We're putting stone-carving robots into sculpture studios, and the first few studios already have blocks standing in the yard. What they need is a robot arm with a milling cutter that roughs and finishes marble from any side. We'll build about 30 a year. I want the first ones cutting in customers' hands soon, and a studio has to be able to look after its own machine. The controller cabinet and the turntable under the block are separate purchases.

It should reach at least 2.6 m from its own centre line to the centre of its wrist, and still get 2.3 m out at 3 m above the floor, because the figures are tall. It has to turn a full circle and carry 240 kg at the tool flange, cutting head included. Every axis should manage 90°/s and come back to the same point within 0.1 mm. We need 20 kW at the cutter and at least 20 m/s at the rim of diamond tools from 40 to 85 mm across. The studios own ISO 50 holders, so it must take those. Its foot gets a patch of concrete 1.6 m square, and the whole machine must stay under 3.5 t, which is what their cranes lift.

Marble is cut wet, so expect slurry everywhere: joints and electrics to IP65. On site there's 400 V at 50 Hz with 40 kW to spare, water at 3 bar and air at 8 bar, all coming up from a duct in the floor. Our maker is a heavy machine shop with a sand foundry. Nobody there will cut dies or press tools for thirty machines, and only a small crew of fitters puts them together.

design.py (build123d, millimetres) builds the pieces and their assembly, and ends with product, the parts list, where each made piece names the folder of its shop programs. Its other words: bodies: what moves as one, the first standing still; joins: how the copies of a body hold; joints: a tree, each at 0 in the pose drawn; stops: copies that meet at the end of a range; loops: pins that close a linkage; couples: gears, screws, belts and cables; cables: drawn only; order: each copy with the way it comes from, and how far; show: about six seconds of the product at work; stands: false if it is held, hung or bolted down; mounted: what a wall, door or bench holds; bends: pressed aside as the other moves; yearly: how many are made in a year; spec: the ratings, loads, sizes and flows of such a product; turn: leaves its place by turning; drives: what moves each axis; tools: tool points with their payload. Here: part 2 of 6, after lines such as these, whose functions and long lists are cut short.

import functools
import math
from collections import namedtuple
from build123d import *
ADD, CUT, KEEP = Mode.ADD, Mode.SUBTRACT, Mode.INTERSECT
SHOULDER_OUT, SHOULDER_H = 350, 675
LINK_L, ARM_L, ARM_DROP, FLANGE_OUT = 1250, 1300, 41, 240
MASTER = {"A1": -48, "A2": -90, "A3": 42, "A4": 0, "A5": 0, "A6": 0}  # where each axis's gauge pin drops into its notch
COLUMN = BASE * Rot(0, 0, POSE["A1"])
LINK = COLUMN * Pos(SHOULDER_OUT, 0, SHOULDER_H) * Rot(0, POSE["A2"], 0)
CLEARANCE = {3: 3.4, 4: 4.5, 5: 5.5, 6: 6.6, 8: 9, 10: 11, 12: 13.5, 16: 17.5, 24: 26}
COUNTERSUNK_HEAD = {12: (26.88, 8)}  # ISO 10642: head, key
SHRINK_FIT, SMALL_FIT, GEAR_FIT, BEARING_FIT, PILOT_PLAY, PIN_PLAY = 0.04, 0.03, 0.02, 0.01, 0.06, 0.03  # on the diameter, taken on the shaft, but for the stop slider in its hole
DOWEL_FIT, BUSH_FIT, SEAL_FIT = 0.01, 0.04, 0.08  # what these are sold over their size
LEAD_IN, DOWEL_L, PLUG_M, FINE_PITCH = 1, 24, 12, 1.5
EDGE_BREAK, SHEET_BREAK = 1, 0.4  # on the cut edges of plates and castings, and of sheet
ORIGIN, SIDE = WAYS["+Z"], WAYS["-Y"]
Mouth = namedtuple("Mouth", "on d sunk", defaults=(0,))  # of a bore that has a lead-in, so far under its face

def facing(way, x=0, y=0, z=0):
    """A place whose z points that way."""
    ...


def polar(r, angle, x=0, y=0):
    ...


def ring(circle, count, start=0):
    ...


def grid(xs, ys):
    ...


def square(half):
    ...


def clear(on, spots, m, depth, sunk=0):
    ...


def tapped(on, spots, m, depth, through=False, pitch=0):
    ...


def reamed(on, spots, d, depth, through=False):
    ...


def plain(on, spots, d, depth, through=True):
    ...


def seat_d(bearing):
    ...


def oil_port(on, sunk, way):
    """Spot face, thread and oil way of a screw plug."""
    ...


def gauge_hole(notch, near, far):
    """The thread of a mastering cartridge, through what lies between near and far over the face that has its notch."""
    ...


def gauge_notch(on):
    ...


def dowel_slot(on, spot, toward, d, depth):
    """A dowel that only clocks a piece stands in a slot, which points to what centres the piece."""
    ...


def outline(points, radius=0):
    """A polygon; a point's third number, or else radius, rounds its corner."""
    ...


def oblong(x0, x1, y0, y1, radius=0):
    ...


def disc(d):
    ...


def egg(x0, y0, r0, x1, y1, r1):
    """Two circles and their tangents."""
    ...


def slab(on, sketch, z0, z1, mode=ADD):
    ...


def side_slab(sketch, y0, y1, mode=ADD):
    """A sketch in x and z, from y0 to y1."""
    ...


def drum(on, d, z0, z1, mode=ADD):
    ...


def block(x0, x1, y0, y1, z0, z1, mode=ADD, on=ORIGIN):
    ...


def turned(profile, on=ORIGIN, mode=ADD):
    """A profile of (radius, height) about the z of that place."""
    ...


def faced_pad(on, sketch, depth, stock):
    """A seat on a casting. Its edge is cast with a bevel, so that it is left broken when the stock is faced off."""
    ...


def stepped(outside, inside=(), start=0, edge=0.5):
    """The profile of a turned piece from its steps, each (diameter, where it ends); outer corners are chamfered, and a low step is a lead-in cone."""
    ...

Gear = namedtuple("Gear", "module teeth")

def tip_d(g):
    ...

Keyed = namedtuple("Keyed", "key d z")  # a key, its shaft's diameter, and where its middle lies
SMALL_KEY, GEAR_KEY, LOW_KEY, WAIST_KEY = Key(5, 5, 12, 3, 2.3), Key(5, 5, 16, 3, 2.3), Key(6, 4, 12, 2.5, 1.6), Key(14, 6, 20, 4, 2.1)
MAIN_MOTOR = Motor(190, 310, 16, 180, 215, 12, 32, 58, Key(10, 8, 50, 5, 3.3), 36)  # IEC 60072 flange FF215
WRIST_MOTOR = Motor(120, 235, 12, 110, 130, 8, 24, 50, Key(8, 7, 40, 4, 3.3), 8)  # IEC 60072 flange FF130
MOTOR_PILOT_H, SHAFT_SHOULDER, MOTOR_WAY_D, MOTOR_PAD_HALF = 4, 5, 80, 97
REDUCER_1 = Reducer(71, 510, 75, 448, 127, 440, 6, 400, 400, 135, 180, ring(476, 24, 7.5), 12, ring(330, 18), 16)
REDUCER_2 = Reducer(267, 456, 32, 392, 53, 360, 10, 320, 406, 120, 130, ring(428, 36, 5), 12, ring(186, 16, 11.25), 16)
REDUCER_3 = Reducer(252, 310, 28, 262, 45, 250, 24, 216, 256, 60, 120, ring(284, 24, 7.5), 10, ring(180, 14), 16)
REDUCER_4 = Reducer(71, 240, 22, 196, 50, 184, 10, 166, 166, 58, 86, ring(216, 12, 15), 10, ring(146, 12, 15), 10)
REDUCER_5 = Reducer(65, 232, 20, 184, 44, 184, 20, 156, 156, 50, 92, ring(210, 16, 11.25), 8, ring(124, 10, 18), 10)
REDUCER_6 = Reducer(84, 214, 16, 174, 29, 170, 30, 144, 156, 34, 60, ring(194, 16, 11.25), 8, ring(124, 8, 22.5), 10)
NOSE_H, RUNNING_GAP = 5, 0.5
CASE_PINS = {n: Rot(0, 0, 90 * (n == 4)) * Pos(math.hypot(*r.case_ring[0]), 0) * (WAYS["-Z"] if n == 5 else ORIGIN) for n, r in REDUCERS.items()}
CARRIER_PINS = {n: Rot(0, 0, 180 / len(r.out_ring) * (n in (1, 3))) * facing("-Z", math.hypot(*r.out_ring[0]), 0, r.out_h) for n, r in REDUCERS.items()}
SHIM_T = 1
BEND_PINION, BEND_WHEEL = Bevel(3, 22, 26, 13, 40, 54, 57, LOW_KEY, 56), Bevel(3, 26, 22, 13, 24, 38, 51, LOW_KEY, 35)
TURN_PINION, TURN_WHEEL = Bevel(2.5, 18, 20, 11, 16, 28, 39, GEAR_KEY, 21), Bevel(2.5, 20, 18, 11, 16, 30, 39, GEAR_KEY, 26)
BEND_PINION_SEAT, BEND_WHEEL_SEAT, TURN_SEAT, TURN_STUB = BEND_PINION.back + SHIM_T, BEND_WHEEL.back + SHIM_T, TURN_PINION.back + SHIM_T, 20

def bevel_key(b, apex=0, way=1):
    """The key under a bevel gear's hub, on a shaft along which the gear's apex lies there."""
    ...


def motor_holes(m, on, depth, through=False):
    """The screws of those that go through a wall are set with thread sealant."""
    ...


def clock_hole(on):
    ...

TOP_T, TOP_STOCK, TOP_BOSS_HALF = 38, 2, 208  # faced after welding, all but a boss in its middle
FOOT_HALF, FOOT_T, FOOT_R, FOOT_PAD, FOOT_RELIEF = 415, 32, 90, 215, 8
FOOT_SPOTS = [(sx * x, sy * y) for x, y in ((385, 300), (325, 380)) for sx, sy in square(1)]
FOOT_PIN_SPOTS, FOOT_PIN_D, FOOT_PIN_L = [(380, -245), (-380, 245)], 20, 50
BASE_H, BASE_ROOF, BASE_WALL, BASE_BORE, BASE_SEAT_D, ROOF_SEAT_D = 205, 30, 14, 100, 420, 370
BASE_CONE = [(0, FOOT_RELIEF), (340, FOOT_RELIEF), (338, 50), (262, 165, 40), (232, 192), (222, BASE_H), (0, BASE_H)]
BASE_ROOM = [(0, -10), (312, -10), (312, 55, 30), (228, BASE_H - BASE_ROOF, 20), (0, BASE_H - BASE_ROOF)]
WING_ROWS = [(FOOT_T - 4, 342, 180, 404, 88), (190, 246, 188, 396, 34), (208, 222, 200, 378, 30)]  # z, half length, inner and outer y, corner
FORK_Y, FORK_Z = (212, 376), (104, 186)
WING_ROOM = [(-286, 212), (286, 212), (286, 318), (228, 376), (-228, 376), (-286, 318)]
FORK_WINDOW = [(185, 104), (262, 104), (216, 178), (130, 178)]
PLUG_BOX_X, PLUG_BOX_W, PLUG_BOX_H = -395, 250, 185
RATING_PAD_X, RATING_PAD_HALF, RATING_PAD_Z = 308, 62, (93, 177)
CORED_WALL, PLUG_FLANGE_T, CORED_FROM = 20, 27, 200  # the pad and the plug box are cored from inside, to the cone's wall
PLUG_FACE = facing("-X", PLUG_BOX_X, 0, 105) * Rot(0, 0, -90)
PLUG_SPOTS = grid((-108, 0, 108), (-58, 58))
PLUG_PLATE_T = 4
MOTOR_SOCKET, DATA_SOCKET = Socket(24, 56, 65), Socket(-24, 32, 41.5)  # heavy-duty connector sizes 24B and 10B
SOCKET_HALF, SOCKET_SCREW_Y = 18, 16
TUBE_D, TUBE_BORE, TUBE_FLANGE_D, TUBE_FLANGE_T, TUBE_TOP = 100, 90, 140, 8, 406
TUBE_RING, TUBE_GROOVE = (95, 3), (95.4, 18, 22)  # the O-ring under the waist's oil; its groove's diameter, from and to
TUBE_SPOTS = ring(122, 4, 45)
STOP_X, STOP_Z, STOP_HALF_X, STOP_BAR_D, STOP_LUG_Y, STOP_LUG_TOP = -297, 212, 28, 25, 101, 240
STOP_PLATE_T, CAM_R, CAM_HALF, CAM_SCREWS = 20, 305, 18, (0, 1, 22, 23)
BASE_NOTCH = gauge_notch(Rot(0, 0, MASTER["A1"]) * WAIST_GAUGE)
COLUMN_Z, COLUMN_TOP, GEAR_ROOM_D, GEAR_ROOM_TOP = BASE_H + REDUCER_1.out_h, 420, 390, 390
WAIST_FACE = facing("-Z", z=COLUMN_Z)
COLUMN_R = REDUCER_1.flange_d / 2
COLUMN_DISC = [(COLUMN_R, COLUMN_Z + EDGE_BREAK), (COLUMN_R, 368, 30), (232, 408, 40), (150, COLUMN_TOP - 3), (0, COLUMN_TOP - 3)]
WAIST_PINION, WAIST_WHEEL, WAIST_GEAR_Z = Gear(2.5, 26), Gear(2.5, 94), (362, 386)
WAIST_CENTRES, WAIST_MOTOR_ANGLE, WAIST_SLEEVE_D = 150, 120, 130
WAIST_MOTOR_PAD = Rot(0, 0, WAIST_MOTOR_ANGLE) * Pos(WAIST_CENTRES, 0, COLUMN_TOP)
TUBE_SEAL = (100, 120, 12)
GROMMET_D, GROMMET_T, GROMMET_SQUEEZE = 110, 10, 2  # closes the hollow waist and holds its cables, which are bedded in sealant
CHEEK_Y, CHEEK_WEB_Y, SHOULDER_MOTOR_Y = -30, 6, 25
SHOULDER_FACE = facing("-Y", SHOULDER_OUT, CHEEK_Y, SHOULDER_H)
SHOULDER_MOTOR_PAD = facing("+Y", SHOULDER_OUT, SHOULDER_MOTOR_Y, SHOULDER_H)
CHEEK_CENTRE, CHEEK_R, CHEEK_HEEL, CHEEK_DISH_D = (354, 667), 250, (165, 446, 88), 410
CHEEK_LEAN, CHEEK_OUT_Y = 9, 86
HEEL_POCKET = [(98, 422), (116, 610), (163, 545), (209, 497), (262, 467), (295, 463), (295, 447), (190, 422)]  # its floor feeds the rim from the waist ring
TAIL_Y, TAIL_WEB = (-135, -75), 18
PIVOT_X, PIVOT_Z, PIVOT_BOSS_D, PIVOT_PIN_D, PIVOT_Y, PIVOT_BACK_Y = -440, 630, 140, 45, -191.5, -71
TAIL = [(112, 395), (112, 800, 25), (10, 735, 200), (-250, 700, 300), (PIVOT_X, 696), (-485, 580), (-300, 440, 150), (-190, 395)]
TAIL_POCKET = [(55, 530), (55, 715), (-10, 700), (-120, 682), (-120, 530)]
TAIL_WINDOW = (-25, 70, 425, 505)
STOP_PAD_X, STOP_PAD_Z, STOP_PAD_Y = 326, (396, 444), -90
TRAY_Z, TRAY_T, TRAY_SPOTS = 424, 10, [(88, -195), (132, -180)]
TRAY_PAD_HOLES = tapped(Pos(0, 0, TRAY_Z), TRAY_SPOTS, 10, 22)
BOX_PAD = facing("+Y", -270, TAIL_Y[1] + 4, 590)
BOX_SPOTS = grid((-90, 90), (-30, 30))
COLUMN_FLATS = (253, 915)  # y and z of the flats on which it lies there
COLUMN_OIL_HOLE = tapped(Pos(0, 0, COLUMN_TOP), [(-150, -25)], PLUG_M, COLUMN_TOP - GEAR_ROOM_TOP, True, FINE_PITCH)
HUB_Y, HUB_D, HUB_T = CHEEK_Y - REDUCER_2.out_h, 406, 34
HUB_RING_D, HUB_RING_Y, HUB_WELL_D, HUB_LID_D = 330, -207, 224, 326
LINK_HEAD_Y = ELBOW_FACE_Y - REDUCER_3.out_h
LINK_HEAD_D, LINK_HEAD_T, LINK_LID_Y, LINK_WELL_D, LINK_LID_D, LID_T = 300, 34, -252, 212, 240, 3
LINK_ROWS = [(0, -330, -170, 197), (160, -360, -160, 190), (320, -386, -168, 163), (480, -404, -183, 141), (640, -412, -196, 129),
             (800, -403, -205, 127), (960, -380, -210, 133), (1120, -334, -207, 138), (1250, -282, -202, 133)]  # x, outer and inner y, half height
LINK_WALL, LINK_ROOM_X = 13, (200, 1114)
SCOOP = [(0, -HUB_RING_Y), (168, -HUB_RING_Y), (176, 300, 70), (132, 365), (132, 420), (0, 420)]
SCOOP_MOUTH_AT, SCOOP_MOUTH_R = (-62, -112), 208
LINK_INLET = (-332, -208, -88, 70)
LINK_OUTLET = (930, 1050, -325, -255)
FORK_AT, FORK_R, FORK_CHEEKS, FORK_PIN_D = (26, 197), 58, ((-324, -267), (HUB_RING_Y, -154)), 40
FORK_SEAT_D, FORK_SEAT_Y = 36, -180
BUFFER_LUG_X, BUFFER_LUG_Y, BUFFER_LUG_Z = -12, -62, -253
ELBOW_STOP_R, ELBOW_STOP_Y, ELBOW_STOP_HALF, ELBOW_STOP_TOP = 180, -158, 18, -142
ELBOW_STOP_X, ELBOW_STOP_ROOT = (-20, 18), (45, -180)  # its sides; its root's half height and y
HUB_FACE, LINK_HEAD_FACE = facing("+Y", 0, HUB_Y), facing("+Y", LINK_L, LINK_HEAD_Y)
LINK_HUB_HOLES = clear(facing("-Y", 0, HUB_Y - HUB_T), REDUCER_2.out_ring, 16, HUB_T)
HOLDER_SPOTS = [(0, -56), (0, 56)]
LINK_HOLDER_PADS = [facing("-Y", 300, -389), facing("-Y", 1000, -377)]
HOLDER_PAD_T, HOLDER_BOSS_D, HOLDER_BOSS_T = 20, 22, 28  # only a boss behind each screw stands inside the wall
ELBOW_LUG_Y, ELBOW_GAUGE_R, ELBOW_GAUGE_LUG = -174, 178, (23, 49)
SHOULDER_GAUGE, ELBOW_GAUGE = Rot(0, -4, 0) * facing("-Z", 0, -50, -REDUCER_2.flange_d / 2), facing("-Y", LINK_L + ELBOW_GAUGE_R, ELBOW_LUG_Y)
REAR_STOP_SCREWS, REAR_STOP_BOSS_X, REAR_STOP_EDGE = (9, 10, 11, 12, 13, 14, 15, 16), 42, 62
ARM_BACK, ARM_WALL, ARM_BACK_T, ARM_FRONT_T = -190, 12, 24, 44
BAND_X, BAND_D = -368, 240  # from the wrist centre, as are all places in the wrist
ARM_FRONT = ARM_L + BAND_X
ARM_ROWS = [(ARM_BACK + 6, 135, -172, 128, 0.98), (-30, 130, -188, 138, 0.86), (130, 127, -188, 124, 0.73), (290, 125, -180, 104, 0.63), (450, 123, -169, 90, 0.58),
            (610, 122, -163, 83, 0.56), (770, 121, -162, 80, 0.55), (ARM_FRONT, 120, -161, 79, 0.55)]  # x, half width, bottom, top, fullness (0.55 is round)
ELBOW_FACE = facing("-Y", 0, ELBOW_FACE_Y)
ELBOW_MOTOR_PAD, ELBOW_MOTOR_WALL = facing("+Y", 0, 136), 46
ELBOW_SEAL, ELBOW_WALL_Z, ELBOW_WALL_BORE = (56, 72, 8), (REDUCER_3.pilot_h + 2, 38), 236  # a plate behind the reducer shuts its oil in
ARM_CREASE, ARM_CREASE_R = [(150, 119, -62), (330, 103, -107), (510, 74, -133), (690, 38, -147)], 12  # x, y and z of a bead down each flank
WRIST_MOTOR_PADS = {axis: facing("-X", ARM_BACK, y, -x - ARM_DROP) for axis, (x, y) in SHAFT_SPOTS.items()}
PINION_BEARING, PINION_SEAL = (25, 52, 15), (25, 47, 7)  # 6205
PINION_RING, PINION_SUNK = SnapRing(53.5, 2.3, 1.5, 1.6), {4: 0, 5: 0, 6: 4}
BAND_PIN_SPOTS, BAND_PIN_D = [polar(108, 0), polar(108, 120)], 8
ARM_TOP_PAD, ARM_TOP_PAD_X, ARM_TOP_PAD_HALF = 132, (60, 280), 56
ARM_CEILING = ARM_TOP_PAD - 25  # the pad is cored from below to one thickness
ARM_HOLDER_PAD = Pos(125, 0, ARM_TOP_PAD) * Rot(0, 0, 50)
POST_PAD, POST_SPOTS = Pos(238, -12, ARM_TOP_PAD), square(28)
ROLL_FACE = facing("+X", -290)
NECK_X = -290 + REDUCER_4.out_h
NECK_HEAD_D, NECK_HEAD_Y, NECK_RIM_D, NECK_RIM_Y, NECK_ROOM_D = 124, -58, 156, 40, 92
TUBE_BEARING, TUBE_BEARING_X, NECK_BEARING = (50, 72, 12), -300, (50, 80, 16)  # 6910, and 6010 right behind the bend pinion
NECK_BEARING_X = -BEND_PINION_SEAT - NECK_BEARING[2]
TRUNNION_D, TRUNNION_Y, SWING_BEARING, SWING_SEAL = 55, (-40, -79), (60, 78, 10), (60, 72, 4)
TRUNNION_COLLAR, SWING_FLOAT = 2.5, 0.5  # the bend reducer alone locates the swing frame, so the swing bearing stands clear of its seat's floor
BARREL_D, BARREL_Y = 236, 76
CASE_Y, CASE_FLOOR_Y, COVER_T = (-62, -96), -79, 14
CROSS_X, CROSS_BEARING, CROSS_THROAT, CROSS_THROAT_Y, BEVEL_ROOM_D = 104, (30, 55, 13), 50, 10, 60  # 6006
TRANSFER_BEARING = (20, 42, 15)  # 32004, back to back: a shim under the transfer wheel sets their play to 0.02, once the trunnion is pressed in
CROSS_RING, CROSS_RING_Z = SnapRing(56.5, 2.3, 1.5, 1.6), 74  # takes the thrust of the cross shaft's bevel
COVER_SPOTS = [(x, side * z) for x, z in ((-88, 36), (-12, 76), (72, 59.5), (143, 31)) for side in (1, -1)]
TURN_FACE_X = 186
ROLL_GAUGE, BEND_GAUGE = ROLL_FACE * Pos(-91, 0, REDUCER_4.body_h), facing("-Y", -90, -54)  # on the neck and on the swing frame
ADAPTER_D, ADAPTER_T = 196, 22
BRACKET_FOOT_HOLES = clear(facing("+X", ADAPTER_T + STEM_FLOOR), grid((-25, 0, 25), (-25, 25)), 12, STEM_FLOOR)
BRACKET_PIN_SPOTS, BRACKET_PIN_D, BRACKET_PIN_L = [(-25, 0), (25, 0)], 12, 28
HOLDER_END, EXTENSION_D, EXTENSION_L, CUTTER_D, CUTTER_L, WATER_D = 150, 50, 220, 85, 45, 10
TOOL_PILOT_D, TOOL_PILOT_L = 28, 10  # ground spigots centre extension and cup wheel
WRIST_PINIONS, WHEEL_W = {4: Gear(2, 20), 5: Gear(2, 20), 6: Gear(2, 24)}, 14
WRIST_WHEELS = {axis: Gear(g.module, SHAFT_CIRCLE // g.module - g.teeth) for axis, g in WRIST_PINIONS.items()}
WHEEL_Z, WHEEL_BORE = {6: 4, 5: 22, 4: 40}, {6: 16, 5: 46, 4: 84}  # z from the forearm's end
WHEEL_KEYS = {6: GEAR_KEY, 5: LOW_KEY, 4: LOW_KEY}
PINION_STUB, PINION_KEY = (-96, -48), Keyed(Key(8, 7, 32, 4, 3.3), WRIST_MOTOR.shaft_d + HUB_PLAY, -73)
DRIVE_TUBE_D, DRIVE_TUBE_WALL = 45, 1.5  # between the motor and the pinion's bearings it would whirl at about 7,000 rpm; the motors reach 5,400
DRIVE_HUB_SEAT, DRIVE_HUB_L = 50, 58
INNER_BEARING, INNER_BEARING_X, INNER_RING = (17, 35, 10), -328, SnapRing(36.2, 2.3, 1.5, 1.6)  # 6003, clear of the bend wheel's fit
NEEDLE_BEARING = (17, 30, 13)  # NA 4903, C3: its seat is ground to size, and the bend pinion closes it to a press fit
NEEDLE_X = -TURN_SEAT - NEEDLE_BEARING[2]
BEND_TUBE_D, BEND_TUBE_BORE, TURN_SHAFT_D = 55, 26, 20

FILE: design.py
BEND_TUBE_X, TURN_SHAFT_X = (BAND_X + WHEEL_Z[5], -TURN_SEAT), (BAND_X + WHEEL_Z[6], -TURN_STUB)
SPACER_BORE, SPACER_COLLAR = 72, 6  # between the roll reducer's nose and the neck's bearing
TRANSFER_WHEEL, TRANSFER_PINION, TRANSFER_Z, TRANSFER_BORE, TRANSFER_HUB_D = Gear(2, 64), Gear(2, 40), (82, 94), 16, 26
TRANSFER_KEY = Keyed(SMALL_KEY, TRANSFER_BORE, (TRANSFER_Z[1] - CASE_FLOOR_Y) / 2)
BEND_TUBE_KEYS = [Keyed(WHEEL_KEYS[5], WHEEL_BORE[5], BEND_TUBE_X[0] + WHEEL_W / 2), bevel_key(BEND_PINION, way=-1)]
TURN_SHAFT_KEYS = [Keyed(WHEEL_KEYS[6], WHEEL_BORE[6], TURN_SHAFT_X[0] + WHEEL_W), bevel_key(TURN_PINION, way=-1)]
TRANSFER_SHAFT_KEYS, CROSS_SHAFT_KEYS = [bevel_key(TURN_WHEEL), TRANSFER_KEY], [bevel_key(TURN_PINION), TRANSFER_KEY]
BAND_L, BAND_ROOM_D, BAND_POCKET_D = 78, 134, {axis: tip_d(g) + 3 for axis, g in WRIST_PINIONS.items()}
BAND_HOLES = clear(Pos(0, 0, BAND_L), REDUCER_4.case_ring, 10, BAND_L)
BAND_PIN_HOLE = reamed(facing("-Z"), BAND_PIN_SPOTS[:1], BAND_PIN_D, 14)
BAND_PIN_SLOT = dowel_slot(BAND_PIN_HOLE.on, *[(x, -y) for x, y in BAND_PIN_SPOTS[::-1]], BAND_PIN_D, BAND_PIN_HOLE.depth)
BAND_OIL_FACES = [facing(way, side * (BAND_D / 2 - 2), 0, 42) for way, side in (("+X", 1), ("-X", -1))]
BAND_OIL_HOLES = [oil_port(on, 2, way) for on, way in zip(BAND_OIL_FACES, (52, 14))]
BAND_CLOCK_HOLE = clock_hole(Pos(0, 0, BAND_L) * CASE_PINS[4])
CAP_T, CAP_SEAL, CAP_GROOVE = 14, (180, 3), (180, 188, 2.3)
CAP_HOLES = clear(Pos(0, 0, CAP_T), REDUCER_5.case_ring, 8, CAP_T, 8)
COVER_HOLES = clear(Pos(0, 0, COVER_T), COVER_SPOTS, 5, COVER_T, 6)
COVER_GAUGE_HOLE = plain(COVER_HOLES.on, [(BEND_GAUGE.position.X, 0)], 16, COVER_T)
TOOL_FLANGE_T, ISO_PILOT_D, ISO_PIN_D = FLANGE_OUT - TURN_FACE_X - REDUCER_6.out_h, 100, 10  # ISO 9409-1, circle 160
ISO_PIN_SPOT, *ISO_SPOTS = ring(160, 12, 180)
FLANGE_CARRIER_HOLES = clear(ORIGIN, REDUCER_6.out_ring, 10, TOOL_FLANGE_T, 11)
FLANGE_ISO_HOLES = tapped(ORIGIN, ISO_SPOTS, 10, TOOL_FLANGE_T, True)
FLANGE_PIN_HOLE = reamed(ORIGIN, [ISO_PIN_SPOT], ISO_PIN_D, 12)
FLANGE_CLOCK_HOLE = clock_hole(Pos(0, 0, TURN_FACE_X - FLANGE_OUT) * CARRIER_PINS[6])
TURN_GAUGE_SPOT, TURN_GAUGE_DEEP = polar(83, 15), FLANGE_OUT - TURN_FACE_X - REDUCER_6.body_h
TURN_GAUGE = Pos(*TURN_GAUGE_SPOT, -TURN_GAUGE_DEEP)
FLANGE_GAUGE_HOLE, ADAPTER_GAUGE_HOLE = gauge_hole(TURN_GAUGE, TURN_GAUGE_DEEP - TOOL_FLANGE_T, TURN_GAUGE_DEEP), plain(Pos(0, 0, ADAPTER_T), [TURN_GAUGE_SPOT], 16, ADAPTER_T)
CASE_NOTCHES = {2: gauge_notch(SHOULDER_FACE.inverse() * Pos(SHOULDER_OUT, 0, SHOULDER_H) * Rot(0, MASTER["A2"], 0) * SHOULDER_GAUGE),
                4: gauge_notch(ROLL_FACE.inverse() * ROLL_GAUGE), 6: gauge_notch(Pos(*TURN_GAUGE_SPOT, REDUCER_6.body_h))}
ADAPTER_SPIGOT = 6
ADAPTER_ISO_HOLES = clear(Pos(0, 0, ADAPTER_T), ISO_SPOTS, 10, ADAPTER_T, 6)
ADAPTER_HOLES = [tapped(Pos(0, 0, ADAPTER_T), BRACKET_FOOT_HOLES.spots, 12, ADAPTER_T + ADAPTER_SPIGOT, True),
                 reamed(Pos(0, 0, ADAPTER_T), BRACKET_PIN_SPOTS, BRACKET_PIN_D, BRACKET_PIN_L / 2)]
ADAPTER_PIN_SLOT = dowel_slot(Pos(0, 0, ADAPTER_T), ISO_PIN_SPOT, (0, 0), ISO_PIN_D, ADAPTER_T)

# ---------------------------------------------------------------- counterbalance; x runs from the rear pivot to the rod's eye
# With the link arm upright it is filled through the gauge's port, and 0.13 l more is metered in for the accumulators; then both are charged with nitrogen to 160 bar at 20 C.
# With the link arm forward it stands at 230 bar and gives 6.8 kN m; a fast stroke at 50 C reaches 340.
CYLINDER_Y = (FORK_CHEEKS[0][1] + FORK_CHEEKS[1][0]) / 2
FORK_IN_COLUMN = (COLUMN.inverse() * LINK * Pos(FORK_AT[0], CYLINDER_Y, FORK_AT[1])).position
EYE_X = math.hypot(FORK_IN_COLUMN.X - PIVOT_X, FORK_IN_COLUMN.Z - PIVOT_Z)
CYLINDER = COLUMN * Pos(PIVOT_X, CYLINDER_Y, PIVOT_Z) * Rot(0, math.degrees(math.asin((PIVOT_Z - FORK_IN_COLUMN.Z) / EYE_X)), 0)
EYE_SHORTEST, EYE_LONGEST = 584, 886
CYLINDER_HALF, CYLINDER_FOOT_X, CYLINDER_HEAD_X, CYLINDER_HEAD_T = 45, 72, 402, 70
BARREL_SPIGOT, BARREL_SEAL, BARREL_GROOVE = 78, (66, 2.5), (66, 72.8, 1.9)
BARREL_OD, BARREL_BORE, BARREL_SEAT, ROD_D, ROD_L, ROD_M, PISTON_L = 80, 60, 4, 40, 402, 24, 36
PIVOT_BUSH, EYE_BUSH, ROD_BUSH, ROD_SEAL, PISTON_SEAL = (50, 55, 40), (40, 44, 40), (40, 44, 20), (40, 50, 7), (50, 60, 7)
ROD_WIPER, ROD_LAND_D, PISTON_RING, PISTON_GROOVE = (40, 50, 5), 41, (29, 2.5), (29, 35.8, 1.9)
PLUG_WASHER, PORT_WASHER = (12.7, 18, 1.5), (20.7, 28, 1.5)  # bonded seals
TIE_SPOTS, PORT_R, PORT_ARM, PORT_HALF, PORT_M, PORT_STUD = square(34), 106, 126, 22, 20, 14
PORT_SPOTS, GALLERY_Z, OIL_ROOM = [(PORT_R, 0), (0, -PORT_R)], 23, (54, 30)
EYE_R, EYE_HALF, EYE_SHANK = 40, 25, 78
FOOT_TIE_HOLES = tapped(facing("+X", CYLINDER_FOOT_X), TIE_SPOTS, 10, 20)
HEAD_TIE_HOLES = clear(Pos(0, 0, CYLINDER_HEAD_T), TIE_SPOTS, 10, CYLINDER_HEAD_T)
HEAD_PORTS = [tapped(facing("-Z"), [(x, -y) for x, y in PORT_SPOTS], PORT_M, 15, pitch=FINE_PITCH), plain(facing("-Z"), [(x, -y) for x, y in PORT_SPOTS], 10, GALLERY_Z + 4, False)]
GALLERY_MOUTHS = [facing("+X", PORT_ARM, 0, GALLERY_Z), facing("-Y", 0, -PORT_ARM, GALLERY_Z)]
HEAD_GALLERIES = [(tapped(on, [(0, 0)], PLUG_M, 14, pitch=FINE_PITCH), plain(on, [(0, 0)], 10.5, PORT_ARM - 24)) for on in GALLERY_MOUTHS]
EYE_ROD_HOLE = tapped(facing("-X", -EYE_SHANK), [(0, 0)], ROD_M, 38)

# ---------------------------------------------------------------- cable guides and the converter box
TRAY = [(60, -168), (152, -150), (160, -330), (55, -495), (-100, -562), (-160, -562), (-160, -420), (-30, -340), (60, -270)]
TRAY_HOLDER_PADS = [Pos(-115, -490, TRAY_Z + TRAY_T), Pos(62, -385, TRAY_Z + TRAY_T) * Rot(0, 0, 25)]
TRAY_HOLES = clear(Pos(0, 0, TRAY_Z + TRAY_T), TRAY_SPOTS, 10, TRAY_T)
TRAY_HOLDER_HOLES = [tapped(pad, HOLDER_SPOTS, 8, TRAY_T, True) for pad in TRAY_HOLDER_PADS]
LINK_HOLDER_HOLES = [tapped(pad, HOLDER_SPOTS, 8, 18) for pad in LINK_HOLDER_PADS]
ARM_TOP_HOLES = [tapped(ARM_HOLDER_PAD, HOLDER_SPOTS, 8, 18), tapped(POST_PAD, POST_SPOTS, 8, 18)]
POST_FOOT_HALF, POST_FOOT_T, POST_D, POST_WALL, POST_RISE, POST_BEND_R, POST_REACH = 40, 10, 32, 3, 95, 80, 170
POST_FOOT_HOLES = clear(Pos(0, 0, POST_FOOT_T), POST_SPOTS, 8, POST_FOOT_T)
BALANCER_AT, BALANCER_DROP = POST_PAD * Pos(POST_BEND_R + POST_REACH - 22, 0, POST_FOOT_T + POST_RISE + POST_BEND_R), 88
CASKET_HALF, CASKET_H, CASKET_WALL, CASKET_FLOOR, CASKET_EAR, CASKET_EAR_T = (80, 55), 42, 8, 6, 100, 8
BOARD_HALF, BOARD_T, BOARD_Z, BOARD_SPOTS = (66, 42), 1.6, 12, grid((-61, 61), (-37, 37))
CASKET_LID_SPOTS = grid((-74, 74), (-49, 49))
CASKET_EAR_HOLES = clear(Pos(0, 0, CASKET_EAR_T), BOX_SPOTS, 6, CASKET_EAR_T)
CASKET_TOP_HOLES = [tapped(Pos(0, 0, CASKET_H), CASKET_LID_SPOTS, 4, 10), tapped(Pos(0, 0, BOARD_Z), BOARD_SPOTS, 3, 8)]
GLAND_Z, CONNECTOR_Y = 29, 30
GLAND_SPOTS = [(-42, 1), (-14, 1), (14, 1), (42, 1), (-28, -1), (0, -1), (28, -1)]  # along the box, and on which side
GLAND_HOLES = [tapped(facing(way, 0, side * CASKET_HALF[1], GLAND_Z), [(x, 0) for x, s in GLAND_SPOTS if s == side], 12, CASKET_WALL, True, FINE_PITCH) for way, side in (("+Y", 1), ("-Y", -1))]
CASKET_LID_HOLES = clear(Pos(0, 0, LID_T), CASKET_LID_SPOTS, 4, LID_T)
CLIP_D, CLIP_T, CLIP_W, CLIP_REACH = 39, 3, 20, 34  # holds the harness behind the elbow
LUG_T, LUG_BARREL = 2, (6.8, 11.5, 20.5)  # of an earth lug: its barrel's diameter, from and to
TOP_PLATE_HOLES = [tapped(Pos(0, 0, TOP_T), FOOT_SPOTS, 24, TOP_T, True), reamed(Pos(0, 0, TOP_T), FOOT_PIN_SPOTS, FOOT_PIN_D, TOP_T, True)]
FOOT_PIN_HOLES = reamed(facing("-Z"), [(x, -y) for x, y in FOOT_PIN_SPOTS], FOOT_PIN_D, FOOT_T, True)
PLUG_PLATE_CLEAR = clear(Pos(0, 0, PLUG_PLATE_T), PLUG_SPOTS, 6, PLUG_PLATE_T)
SOCKET_HOLES = tapped(Pos(0, 0, PLUG_PLATE_T), [(x * s.screw_x, s.y + y * SOCKET_SCREW_Y) for s in (MOTOR_SOCKET, DATA_SOCKET) for x, y in square(1)], 4, PLUG_PLATE_T, True)
TUBE_FLANGE_HOLES = clear(facing("-Z"), TUBE_SPOTS, 6, TUBE_FLANGE_T)
COLUMN_MOTOR_HOLES = [motor_holes(MAIN_MOTOR, WAIST_MOTOR_PAD, 17), motor_holes(MAIN_MOTOR, SHOULDER_MOTOR_PAD, SHOULDER_MOTOR_Y - CHEEK_Y - REDUCER_2.pilot_h - 2, True)]
ELBOW_MOTOR_HOLES = motor_holes(MAIN_MOTOR, ELBOW_MOTOR_PAD, ELBOW_MOTOR_WALL, True)
WRIST_MOTOR_HOLES = [motor_holes(WRIST_MOTOR, pad, 16) for pad in WRIST_MOTOR_PADS.values()]

# ---------------------------------------------------------------- turned profiles
FIT, SLIP = SHRINK_FIT, -PILOT_PLAY
TUBE_L = TUBE_TOP - BASE_H + BASE_ROOF + TUBE_FLANGE_T
CABLE_TUBE = stepped([(TUBE_FLANGE_D, TUBE_FLANGE_T), (TUBE_D + SLIP, TUBE_GROOVE[1]), TUBE_GROOVE[::2], (TUBE_D + SLIP, TUBE_L)], [(TUBE_BORE, TUBE_L)])
WAIST_PINION_Z, WAIST_HUB_D = (WAIST_GEAR_Z[0] - 1, WAIST_GEAR_Z[1] + 1, COLUMN_TOP - SHAFT_SHOULDER), 50  # teeth from and to, the hub's end
WAIST_PINION_BLANK = stepped([(tip_d(WAIST_PINION), WAIST_PINION_Z[1]), (WAIST_HUB_D, WAIST_PINION_Z[2])], [(MAIN_MOTOR.shaft_d, WAIST_PINION_Z[2])], WAIST_PINION_Z[0])
END_PLATE_R, END_PLATE_T, END_PLATE_BORE_R, COUNTERSINK_R = 24, 13, CLEARANCE[12] / 2, COUNTERSUNK_HEAD[12][0] / 2  # clamps the pinion on its shaft
END_PLATE = [(END_PLATE_R - 0.5, 0), (END_PLATE_R, 0.5), (END_PLATE_R, END_PLATE_T - 0.5), (END_PLATE_R - 0.5, END_PLATE_T), (COUNTERSINK_R, END_PLATE_T),
             (END_PLATE_BORE_R, END_PLATE_T - COUNTERSINK_R + END_PLATE_BORE_R), (END_PLATE_BORE_R, 0.5), (END_PLATE_BORE_R + 0.5, 0)]
WAIST_WHEEL_BLANK = stepped([(tip_d(WAIST_WHEEL), WAIST_GEAR_Z[1])], [(WAIST_SLEEVE_D, WAIST_GEAR_Z[1])], WAIST_GEAR_Z[0])
# Both pins of the counterbalance are a slip fit, and a screw draws each up to its shoulder.
PIVOT_PIN_SEAT, FORK_PIN_SEAT, KEEPER = PIVOT_BACK_Y - PIVOT_Y - 1, 25, (17.5, 56, 5)  # ISO 7094
PIVOT_PIN_HEAD = PIVOT_PIN_SEAT + 2 * CYLINDER_HALF + 1
PIVOT_PIN = stepped([(PIVOT_PIN_D - PIN_PLAY, PIVOT_PIN_SEAT), (PIVOT_BUSH[0] + SLIP, PIVOT_PIN_HEAD), (64, PIVOT_PIN_HEAD + 8)], edge=1)
FORK_PIN_L = FORK_PIN_SEAT + FORK_CHEEKS[1][0] - FORK_CHEEKS[0][0]
FORK_PIN = stepped([(FORK_SEAT_D - PIN_PLAY, FORK_PIN_SEAT), (FORK_PIN_D + SLIP, FORK_PIN_L)], edge=1)
PIVOT_PULLER_HOLE, PIVOT_SCREW_HOLE = [tapped(on, [(0, 0)], 16, 30) for on in (Pos(0, 0, PIVOT_PIN_HEAD + 8), facing("-Z"))]
FORK_PIN_HOLE = clear(Pos(0, 0, FORK_PIN_L), [(0, 0)], 12, FORK_PIN_L, FORK_PIN_L - 82)
BARREL_L = CYLINDER_HEAD_X - CYLINDER_FOOT_X + 2 * BARREL_SEAT
BARREL = stepped([(BARREL_SPIGOT + SLIP, BARREL_SEAT + 2), (BARREL_OD, BARREL_L - BARREL_SEAT - 2), (BARREL_SPIGOT + SLIP, BARREL_L)], [(BARREL_BORE, BARREL_L)], edge=1)
ROD_THREAD_L, THREAD_RELIEF = 34, (20, 6)
PISTON_ROD = stepped([(ROD_M, -THREAD_RELIEF[1]), (THREAD_RELIEF[0], 0), (ROD_D + SLIP, ROD_L), (THREAD_RELIEF[0], ROD_L + THREAD_RELIEF[1]), (ROD_M, ROD_L + ROD_THREAD_L)], start=-ROD_THREAD_L, edge=1)
PISTON = stepped([(BARREL_BORE - 0.1, PISTON_L / 2 - 4), (PISTON_SEAL[0], PISTON_L / 2 + 4), (BARREL_BORE - 0.1, PISTON_L)], [(ROD_M, PISTON_L)], edge=0.4)
PINION_BLANKS = {axis: stepped([(PINION_KEY.d + SMALL_FIT, PINION_STUB[1]), (PINION_BEARING[0] + BEARING_FIT, -PINION_SUNK[axis]), (30, z - 1), (tip_d(WRIST_PINIONS[axis]), z + WHEEL_W + 1)],
                               start=PINION_STUB[0]) for axis, z in WHEEL_Z.items()}
DRIVE_HUB = stepped([(DRIVE_TUBE_D, DRIVE_HUB_SEAT), (DRIVE_TUBE_D - 2 * DRIVE_TUBE_WALL - 0.1, DRIVE_HUB_L)], [(PINION_KEY.d, DRIVE_HUB_L)], edge=0.4)
WHEEL_BLANKS = {axis: stepped([(tip_d(WRIST_WHEELS[axis]), WHEEL_W)], [(WHEEL_BORE[axis], WHEEL_W)]) for axis in (4, 5)}
TURN_HUB_L = INNER_BEARING_X - TURN_SHAFT_X[0]
WHEEL_BLANKS[6] = stepped([(tip_d(WRIST_WHEELS[6]), WHEEL_W), (28, TURN_HUB_L - 4), (22, TURN_HUB_L)], [(WHEEL_BORE[6], TURN_HUB_L)])  # its hub holds the bearing's inner ring
BEND_TUBE = stepped([(WHEEL_BORE[5] + GEAR_FIT, BEND_TUBE_X[0] + WHEEL_W), (TUBE_BEARING[0] + BEARING_FIT, TUBE_BEARING_X + TUBE_BEARING[2]), (BEND_TUBE_D, NECK_BEARING_X),
                     (NECK_BEARING[0] + BEARING_FIT, -BEND_PINION_SEAT), (BEND_PINION.bore + GEAR_FIT, BEND_TUBE_X[1])],
                    [(seat_d(INNER_BEARING), INNER_BEARING_X + INNER_BEARING[2]), (BEND_TUBE_BORE, NEEDLE_X), (NEEDLE_BEARING[1], BEND_TUBE_X[1])], BEND_TUBE_X[0], 0.4)
TURN_SHAFT = stepped([(WHEEL_BORE[6] + GEAR_FIT, INNER_BEARING_X), (INNER_BEARING[0] + BEARING_FIT, INNER_BEARING_X + INNER_BEARING[2]), (TURN_SHAFT_D, NEEDLE_X),
                      (NEEDLE_BEARING[0] + BEARING_FIT, -TURN_SEAT), (TURN_PINION.bore + GEAR_FIT, TURN_SHAFT_X[1])], start=TURN_SHAFT_X[0], edge=0.4)
SPACER = stepped([(REDUCER_4.nose_d + SLIP, NECK_X + NOSE_H + SPACER_COLLAR), (NECK_BEARING[1] - 0.1, NECK_BEARING_X)], [(SPACER_BORE, NECK_BEARING_X)], NECK_X + NOSE_H)
CASE_DEPTH = -CASE_FLOOR_Y
TRANSFER_SEATS = {TRANSFER_WHEEL: CASE_DEPTH + SHIM_T, TRANSFER_PINION: CASE_DEPTH}  # the shoulders that these are pressed up to
# pressed into the neck up to its shoulder, the trunnion shrinks onto the bearing in that end
TRUNNION = stepped([(TRUNNION_D + FIT, -NECK_HEAD_Y), (SWING_BEARING[0] + BEARING_FIT, CASE_DEPTH - TRUNNION_COLLAR), (66, CASE_DEPTH)],
                   [(TRANSFER_BEARING[1], TRANSFER_BEARING[2] - TRUNNION_Y[0]), (36, CASE_DEPTH - TRANSFER_BEARING[2]), (seat_d(TRANSFER_BEARING), CASE_DEPTH)], -TRUNNION_Y[0])
TRANSFER_SHAFT = stepped([(TURN_WHEEL.bore + GEAR_FIT, TURN_SEAT), (TRANSFER_BEARING[0] + BEARING_FIT, TRANSFER_SEATS[TRANSFER_WHEEL]), (TRANSFER_BORE + GEAR_FIT, TRANSFER_Z[1])], start=TURN_STUB, edge=0.4)
CROSS_SHAFT = stepped([(TURN_PINION.bore + GEAR_FIT, TURN_SEAT), (CROSS_BEARING[0] + BEARING_FIT, TURN_SEAT + CROSS_BEARING[2]), (36, CROSS_RING_Z - CROSS_BEARING[2]),
                       (CROSS_BEARING[0] + BEARING_FIT, CASE_DEPTH), (TRANSFER_BORE + GEAR_FIT, TRANSFER_Z[1])], start=TURN_STUB, edge=0.4)
TRANSFER_BLANKS = {g: stepped([(TRANSFER_HUB_D, TRANSFER_Z[0]), (tip_d(g), TRANSFER_Z[1])], [(TRANSFER_BORE, TRANSFER_Z[1])], seat) for g, seat in TRANSFER_SEATS.items()}
BAND = stepped([(BAND_D, BAND_L)], [(BAND_ROOM_D, BAND_L - REDUCER_4.pilot_h - 1), (REDUCER_4.pilot_d, BAND_L)], edge=1)
BEND_CAP = stepped([(BARREL_D, CAP_T), (190, CAP_T + 9)], [(164, 6), (0, CAP_T + 9)], edge=2)
SEAL_PLATE = stepped([(REDUCER_3.pilot_d + SEAL_FIT, ELBOW_SEAL[2])], [(ELBOW_SEAL[1], ELBOW_SEAL[2])])
TOOL_FLANGE = stepped([(ADAPTER_D, 0)], [(REDUCER_6.nose_d, NOSE_H + 1 - TOOL_FLANGE_T), (30, -ADAPTER_SPIGOT - 1), (ISO_PILOT_D, 0)], -TOOL_FLANGE_T, 1)
ADAPTER_DISC = stepped([(ISO_PILOT_D + SLIP, 0), (ADAPTER_D, ADAPTER_T)], start=-ADAPTER_SPIGOT, edge=1)
EXTENSION_SOCKET, EXTENSION_FLATS, EXTENSION_END = 46, (46, 170, 200), EXTENSION_L + 36  # both threads tighten as the spindle cuts; the set is balanced to G2.5
EXTENSION_NOSE, PILOT_FIT = EXTENSION_L + TOOL_PILOT_L, -0.01
EXTENSION = stepped([(EXTENSION_D, EXTENSION_L), (TOOL_PILOT_D + PILOT_FIT, EXTENSION_NOSE), (THREAD_RELIEF[0], EXTENSION_NOSE + THREAD_RELIEF[1]), (ROD_M, EXTENSION_END)],
                    [(TOOL_PILOT_D, TOOL_PILOT_L + 1), (WATER_D, EXTENSION_END)], edge=1)
EXTENSION_HOLE = tapped(facing("-Z"), [(0, 0)], ROD_M, EXTENSION_SOCKET)
CUTTER_WEB, HOLDER_STUD = 37, 38
CUTTER = stepped([(CUTTER_D, CUTTER_L)], [(TOOL_PILOT_D, TOOL_PILOT_L + 1), (ROD_M, CUTTER_WEB), (66, CUTTER_L)], edge=2)
ROD_BUSH_Z = OIL_ROOM[1] + ROD_SEAL[2]  # the oil presses the seal on the bush, and the bush on a land
HEAD_BORES = [(BARREL_SPIGOT, BARREL_SEAT), OIL_ROOM, (ROD_SEAL[1], ROD_BUSH_Z), (ROD_BUSH[1], ROD_BUSH_Z + ROD_BUSH[2]), (ROD_LAND_D, CYLINDER_HEAD_T)]  # diameter, depth
HEAD_MOUTHS = [Mouth(facing("-Z"), ROD_SEAL[1], OIL_ROOM[1])]
VENT_X, BREATHER_M, BREATHER_PITCH = 52, 10, 1  # the room behind the piston breathes through the foot's underside
FOOT_VENT = plain(facing("+X", CYLINDER_FOOT_X - BARREL_SEAT), [(0, 0)], 6, CYLINDER_FOOT_X - BARREL_SEAT - VENT_X + 4, False)
VENT_MOUTH = facing("-Z", VENT_X, 0, -CYLINDER_HALF)
BREATHER_HOLES = [plain(VENT_MOUTH, [(0, 0)], 6, CYLINDER_HALF + 4, False), tapped(VENT_MOUTH, [(0, 0)], BREATHER_M, 12, pitch=BREATHER_PITCH)]
COVER_EDGE, COVER_ROOM = 2, 7

# ================================================================ castings; stock is what the machined faces have on them as cast
def wing_section(z, half, inner, outer, corner, side):
    points = [(-half, inner), (half, inner), (half, outer - corner), (half - corner, outer), (corner - half, outer), (-half, outer - corner)]
    return Pos(0, 0, z) * outline([(x, side * y) for x, y in points], 22)


def plug_mouth():
    return oblong(-96, 96, -46, 46, 14)


def base_casting(stock=0):
    with BuildPart() as p:
        turned(BASE_CONE)
        slab(ORIGIN, oblong(-FOOT_HALF, FOOT_HALF, -FOOT_HALF, FOOT_HALF, FOOT_R), -stock, FOOT_T)
        block(-FOOT_PAD, FOOT_PAD, -FOOT_HALF, FOOT_HALF, -stock, FOOT_RELIEF, CUT)
        block(-FOOT_HALF, FOOT_HALF, -FOOT_PAD, FOOT_PAD, -stock, FOOT_RELIEF, CUT)
        for side in (1, -1):
            loft([wing_section(*row, side) for row in WING_ROWS], ruled=True)
        slab(facing("+X"), oblong(-PLUG_BOX_H, -FOOT_T / 2, -PLUG_BOX_W / 2, PLUG_BOX_W / 2, 14), PLUG_BOX_X + 4, -225)
        slab(PLUG_FACE, oblong(-120, 120, -70, 70, 10), -5, 0)
        slab(facing("+X"), oblong(-RATING_PAD_Z[1], -RATING_PAD_Z[0], -RATING_PAD_HALF, RATING_PAD_HALF, 10), 240, RATING_PAD_X)  # pad for the rating plate
        turned(BASE_ROOM, mode=CUT)
        slab(facing("+X"), oblong(CORED_WALL - RATING_PAD_Z[1], -FOOT_T, CORED_WALL - RATING_PAD_HALF, RATING_PAD_HALF - CORED_WALL, 5), CORED_FROM, RATING_PAD_X - CORED_WALL, CUT)
        slab(facing("+X"), oblong(CORED_WALL - PLUG_BOX_H, -FOOT_T, CORED_WALL - PLUG_BOX_W / 2, PLUG_BOX_W / 2 - CORED_WALL, 10), PLUG_BOX_X + PLUG_FLANGE_T, -CORED_FROM, CUT)
        for side in (1, -1):
            y0, y1 = sorted(side * y for y in FORK_Y)
            slab(facing("+X"), oblong(BASE_WALL - FORK_Z[0], -FORK_Z[1] - BASE_WALL, y0 - BASE_WALL * (side > 0), y1 + BASE_WALL * (side < 0)), -215, 215)
            slab(ORIGIN, outline([(x, side * y) for x, y in WING_ROOM], 25), -stock, FORK_Z[0] - BASE_WALL, CUT)
            slab(facing("+X"), oblong(-FORK_Z[0], -FORK_Z[1], y0, y1, 16), -FOOT_HALF, FOOT_HALF, CUT)
            for way in (1, -1):
                side_slab(outline([(way * x, z + 4) for x, z in FORK_WINDOW], 10), side * (FORK_Y[1] - 20), side * FOOT_HALF, CUT)
        slab(PLUG_FACE, plug_mouth(), -PLUG_FLANGE_T, 0, CUT)
        block(-FOOT_HALF, FOOT_HALF, -FORK_Y[0], FORK_Y[0], BASE_H, BASE_H + 10, CUT)
        for side in (1, -1):
            side_slab(oblong(STOP_X - STOP_HALF_X, STOP_X + STOP_HALF_X, PLUG_BOX_H - 20, STOP_LUG_TOP, 10), side * STOP_LUG_Y, side * PLUG_BOX_W / 2)
        drum(BASE_NOTCH.on, 30, -42, 0)
        if stock:
            drum(ORIGIN, BASE_SEAT_D, BASE_H - 1, BASE_H + stock)
            drum(ORIGIN, ROOF_SEAT_D, BASE_H - BASE_ROOF - stock, BASE_H - 1)
        drum(ORIGIN, BASE_BORE - 2 * stock, 0, BASE_H + stock, CUT)
        drum(ORIGIN, REDUCER_1.nose_d - 2 * stock, BASE_H - NOSE_H - 1 + stock, BASE_H + stock, CUT)
    return p.part


def motor_pad():
    return oblong(-MOTOR_PAD_HALF, MOTOR_PAD_HALF, -MOTOR_PAD_HALF, MOTOR_PAD_HALF, 20)


def column_cheek():
    """The dished wall that carries axis 2."""
    with BuildPart() as p:
        side_slab(egg(*CHEEK_CENTRE, CHEEK_R, *CHEEK_HEEL), CHEEK_Y + 3, 200)
        split(bisect_by=Plane(Pos(0, CHEEK_OUT_Y, SHOULDER_H) * Rot(CHEEK_LEAN - 90, 0, 0)), keep=Keep.BOTTOM)
        fillet(p.faces().sort_by(Axis.Y)[-1].edges(), 26)
        chamfer(p.faces().sort_by(Axis.Y)[0].edges(), 12)
    return p.part


def column_casting(stock=0):
    with BuildPart() as p:
        turned([(0, COLUMN_Z - stock), (COLUMN_R - EDGE_BREAK - stock, COLUMN_Z - stock), *COLUMN_DISC])
        add(column_cheek())
        side_slab(outline(TAIL), *TAIL_Y)
        side_slab(oblong(72, 112, 395, 770, 15), TAIL_Y[1] - 5, 10)
        side_slab(outline(TAIL_POCKET, 25), TAIL_Y[0] + TAIL_WEB, TAIL_Y[1] + 1, CUT)
        side_slab(oblong(*TAIL_WINDOW, 25), TAIL_Y[0] - 1, TAIL_Y[1] + 1, CUT)
        turned(stepped([(PIVOT_BOSS_D, PIVOT_BACK_Y + stock)], start=PIVOT_Y - stock, edge=EDGE_BREAK + stock), facing("+Y", PIVOT_X, 0, PIVOT_Z))
        add(faced_pad(BOX_PAD, oblong(-102, 102, -42, 42, 10), 6, stock))
        loft([Pos(0, 0, 372) * oblong(170, 232, -104, 0, 8), Pos(0, 0, STOP_PAD_Z[0]) * oblong(170, STOP_PAD_X, STOP_PAD_Y, 0, 8),
              Pos(0, 0, STOP_PAD_Z[1]) * oblong(215, STOP_PAD_X, STOP_PAD_Y + 6, 0, 8)], ruled=True)
        add(faced_pad(TRAY_PAD_HOLES.on, egg(*TRAY_SPOTS[0], 20, *TRAY_SPOTS[1], 20), 39, stock))
        add(faced_pad(WAIST_MOTOR_PAD, motor_pad(), 40, stock))
        add(faced_pad(Pos(0, 0, COLUMN_TOP), disc(160), COLUMN_TOP - GEAR_ROOM_TOP, 0))
        drum(Pos(*COLUMN_OIL_HOLE.spots[0]), 30, GEAR_ROOM_TOP, COLUMN_TOP + stock)
        turned([(0, CHEEK_WEB_Y), (CHEEK_DISH_D / 2 - 8, CHEEK_WEB_Y, 14), (CHEEK_DISH_D / 2 + 4, 160), (0, 160)], facing("+Y", SHOULDER_OUT, 0, SHOULDER_H), CUT)
        side_slab(outline(HEEL_POCKET, 6), CHEEK_WEB_Y - 14, 160, CUT)
        add(faced_pad(SHOULDER_MOTOR_PAD, motor_pad(), 25, stock))
        add(faced_pad(SHOULDER_FACE, disc(REDUCER_2.flange_d), 5, stock))
        block(-600, 700, -COLUMN_FLATS[0], COLUMN_FLATS[0], 0, COLUMN_FLATS[1], KEEP)
        turned([(0, COLUMN_Z - stock), (GEAR_ROOM_D / 2, COLUMN_Z - stock), (GEAR_ROOM_D / 2, GEAR_ROOM_TOP, 8), (0, GEAR_ROOM_TOP)], mode=CUT)
        drum(WAIST_FACE, REDUCER_1.pilot_d - 2 * stock, stock - REDUCER_1.pilot_h - 1, stock, CUT)
        drum(ORIGIN, TUBE_D + 4, COLUMN_Z, COLUMN_TOP + stock, CUT)
        drum(ORIGIN, GROMMET_D, COLUMN_TOP - GROMMET_T, COLUMN_TOP + stock, CUT)
        drum(ORIGIN, TUBE_SEAL[1] - 2 * stock, COLUMN_Z, GEAR_ROOM_TOP + TUBE_SEAL[2] + 1 - stock, CUT)
        drum(SHOULDER_FACE, REDUCER_2.pilot_d - 2 * stock, stock - REDUCER_2.pilot_h - 2, stock, CUT)
        for pad, depth in ((WAIST_MOTOR_PAD, 35), (SHOULDER_MOTOR_PAD, 60)):
            drum(pad, MAIN_MOTOR.pilot_d - 2 * stock, stock - MOTOR_PILOT_H - 1, stock, CUT)
            drum(pad, MOTOR_WAY_D, -depth, stock, CUT)
        drum(facing("+Y", PIVOT_X, 0, PIVOT_Z), PIVOT_PIN_D - 2 * stock, PIVOT_Y - stock, 0, CUT)
    return p.part


def link_section(x, outer, inner, half, wall=0):
    """Crowned outside, bevelled toward the flat inner face."""
    outer, inner, half = outer + wall, inner - wall, half - wall
    half_way = [(inner, half - 20), (inner - 0.27 * (inner - outer), half), (outer + 0.24 * (inner - outer), half - 5), (outer + 7, half - 42)]
    return Plane.YZ.offset(x) * outline([*half_way, (outer, 0, 300), *[(y, -z) for y, z in half_way[::-1]]], 16)


def fork_gap(wall=0):
    """Room for the counterbalance's eye and rod."""
    side_slab(egg(*FORK_AT, FORK_R + 4 + wall, 300, 222, 48 + wall), FORK_CHEEKS[0][1] - wall, FORK_CHEEKS[1][0] + wall, CUT)


@functools.cache
def link_beam():
    """The waisted, hollow beam between the hubs."""
    with BuildPart() as room:
        loft([link_section(*row, LINK_WALL) for row in LINK_ROWS])
        block(*LINK_ROOM_X, -500, 0, -250, 250, KEEP)
        fork_gap(LINK_WALL - 3)
    with BuildPart() as p:
        loft([link_section(*row) for row in LINK_ROWS])
        add(room.part, mode=CUT)
    return p.part


def link_arm_casting(stock=0):
    hub, head = facing("-Y"), facing("-Y", LINK_L)
    with BuildPart() as p:
        add(link_beam())
        turned(SCOOP, hub, CUT)
        turned([(0, 186), (SCOOP_MOUTH_R, 186, 50), (SCOOP_MOUTH_R, 420), (0, 420)], facing("-Y", SCOOP_MOUTH_AT[0], 0, SCOOP_MOUTH_AT[1]), CUT)
        turned([(0, -HUB_Y), (HUB_D / 2 - EDGE_BREAK, -HUB_Y), (HUB_D / 2, EDGE_BREAK - HUB_Y), (HUB_D / 2, HUB_T - HUB_Y + 3, 8), (HUB_RING_D / 2 + 4, HUB_T - HUB_Y + 3),
                (HUB_RING_D / 2, -HUB_RING_Y), (0, -HUB_RING_Y)], hub)
        turned([(0, -LINK_HEAD_Y), (LINK_HEAD_D / 2 - EDGE_BREAK, -LINK_HEAD_Y), (LINK_HEAD_D / 2, EDGE_BREAK - LINK_HEAD_Y), (LINK_HEAD_D / 2, 216, 6), (141, 224), (135, 268, 6), (0, 268)], head)
        for y0, y1 in FORK_CHEEKS:
            side_slab(egg(*FORK_AT, FORK_R, 170, 172, 16), y0, y1)
        fork_gap()
        add(faced_pad(LINK_HUB_HOLES.on, egg(*polar(190, 230), 26, *polar(209, 230), 12), HUB_T - 10, 0))
        slab(ELBOW_GAUGE, egg(-46, 0, 30, 0, 0, 15), *ELBOW_GAUGE_LUG)
        slab(facing("+X"), oblong(-LINK_INLET[3], -LINK_INLET[2], *LINK_INLET[:2], 34), 100, LINK_ROOM_X[0] + 20, CUT)
        slab(ORIGIN, oblong(*LINK_OUTLET, 30), 80, 200, CUT)
        add(buffer_lug())
        for half, y in (ELBOW_STOP_ROOT, (ELBOW_STOP_HALF, ELBOW_STOP_TOP)):
            slab(facing("+Y", LINK_L - ELBOW_STOP_R), oblong(*ELBOW_STOP_X, -half, half, 5), -215, y)
        for pad in LINK_HOLDER_PADS:
            add(faced_pad(pad, oblong(-20, 20, -70, 70, 14), HOLDER_PAD_T, stock))
            for spot in HOLDER_SPOTS:
                drum(pad * Pos(*spot), HOLDER_BOSS_D, -HOLDER_BOSS_T, -HOLDER_PAD_T / 2)
        if stock:
            drum(HUB_FACE, HUB_D - 6, -1, stock)
            drum(LINK_HEAD_FACE, LINK_HEAD_D - 6, -1, stock)
        drum(hub, HUB_WELL_D, HUB_T - HUB_Y + stock, 1 - HUB_RING_Y, CUT)
        drum(head, LINK_WELL_D, LINK_HEAD_T - LINK_HEAD_Y + stock, 400, CUT)
        drum(head, LINK_LID_D + 4, -LINK_LID_Y, 400, CUT)
        for face, r in ((HUB_FACE, REDUCER_2), (LINK_HEAD_FACE, REDUCER_3)):
            drum(face, r.nose_d - 2 * stock, -HUB_T - 5, stock, CUT)
        fork = facing("+Y", FORK_AT[0], 0, FORK_AT[1])
        drum(fork, FORK_PIN_D - 2 * stock, -345, FORK_CHEEKS[0][1], CUT)
        drum(fork, FORK_SEAT_D - 2 * stock, FORK_CHEEKS[1][0], FORK_SEAT_Y - stock, CUT)
    return p.part


def buffer_lug():
    """Reaches from the link arm's hub over the shoulder reducer."""
    rows = [(HUB_Y - 36, 135, -214, -140), (HUB_Y, 110, -240, -160), (-120, 60, -262, -185), (-80, 36, -277, -215), (-38, 26, -277, -226)]  # y, back, top, bottom
    with BuildPart() as p:
        loft([facing("-Y", 0, y) * oblong(BUFFER_LUG_X, back, top, bottom, 12) for y, back, top, bottom in rows], ruled=True)
        drum(facing("+X", 0, CHEEK_Y - REDUCER_2.flange_t - STOP_PLATE_T / 2, BUFFER_LUG_Z), 30, 0, REAR_STOP_BOSS_X)
        turned([(0, HUB_Y), (207, HUB_Y), (207, -92), (232, -78), (232, 0), (0, 0)], facing("+Y"), CUT)
    return p.part


def arm_section(x, half, bottom, top, full, wall=0):
    a, b = half - wall, (top - bottom) / 2 - wall
    with BuildSketch() as s:
        with BuildLine():
            for u, v in square(1):
                Bezier((u * a, 0), (u * a, v * b * full), (u * a * full, v * b), (0, v * b))
        make_face()
    return Plane.YZ.offset(x) * Pos(0, (top + bottom) / 2) * s.sketch


def top_pad(inset=0):
    return oblong(ARM_TOP_PAD_X[0] + inset, ARM_TOP_PAD_X[1] - inset, inset - ARM_TOP_PAD_HALF, ARM_TOP_PAD_HALF - inset, 20)


def arm_crease(side, inset=0):
    """The bead down one flank; or, that much nearer the arm's axis, the flute behind it."""
    bead = oblong(-ARM_CREASE_R, ARM_CREASE_R, -ARM_CREASE_R, ARM_CREASE_R, ARM_CREASE_R - 1)
    with BuildPart() as p:
        loft([Plane.YZ.offset(x) * Pos(Vector(side * y, z) - Vector(side * y, z + ARM_DROP).normalized() * inset) * bead for x, y, z in ARM_CREASE])
        if inset:
            block(ARM_CREASE[0][0] + inset, ARM_CREASE[-1][0] - inset, -200, 200, -250, 200, KEEP)
    return p.part


@functools.cache
def arm_room():
    with BuildPart() as p:
        loft([arm_section(*row, ARM_WALL) for row in ARM_ROWS])
        add([arm_crease(side, ARM_WALL + 2) for side in (1, -1)])  # keeps the wall even
        block(ARM_BACK + ARM_BACK_T, ARM_FRONT - ARM_FRONT_T, -200, 200, -250, 200, KEEP)
        drum(ELBOW_FACE, REDUCER_3.flange_d - 8, -ELBOW_WALL_Z[1], 10, CUT)
        slab(ELBOW_MOTOR_PAD, oblong(-95, 95, -95, 95, 20), -28, 10, CUT)
        slab(ORIGIN, top_pad(-4), ARM_CEILING, 200, CUT)
        slab(ORIGIN, top_pad(ARM_WALL), 0, ARM_CEILING)
    return p.part
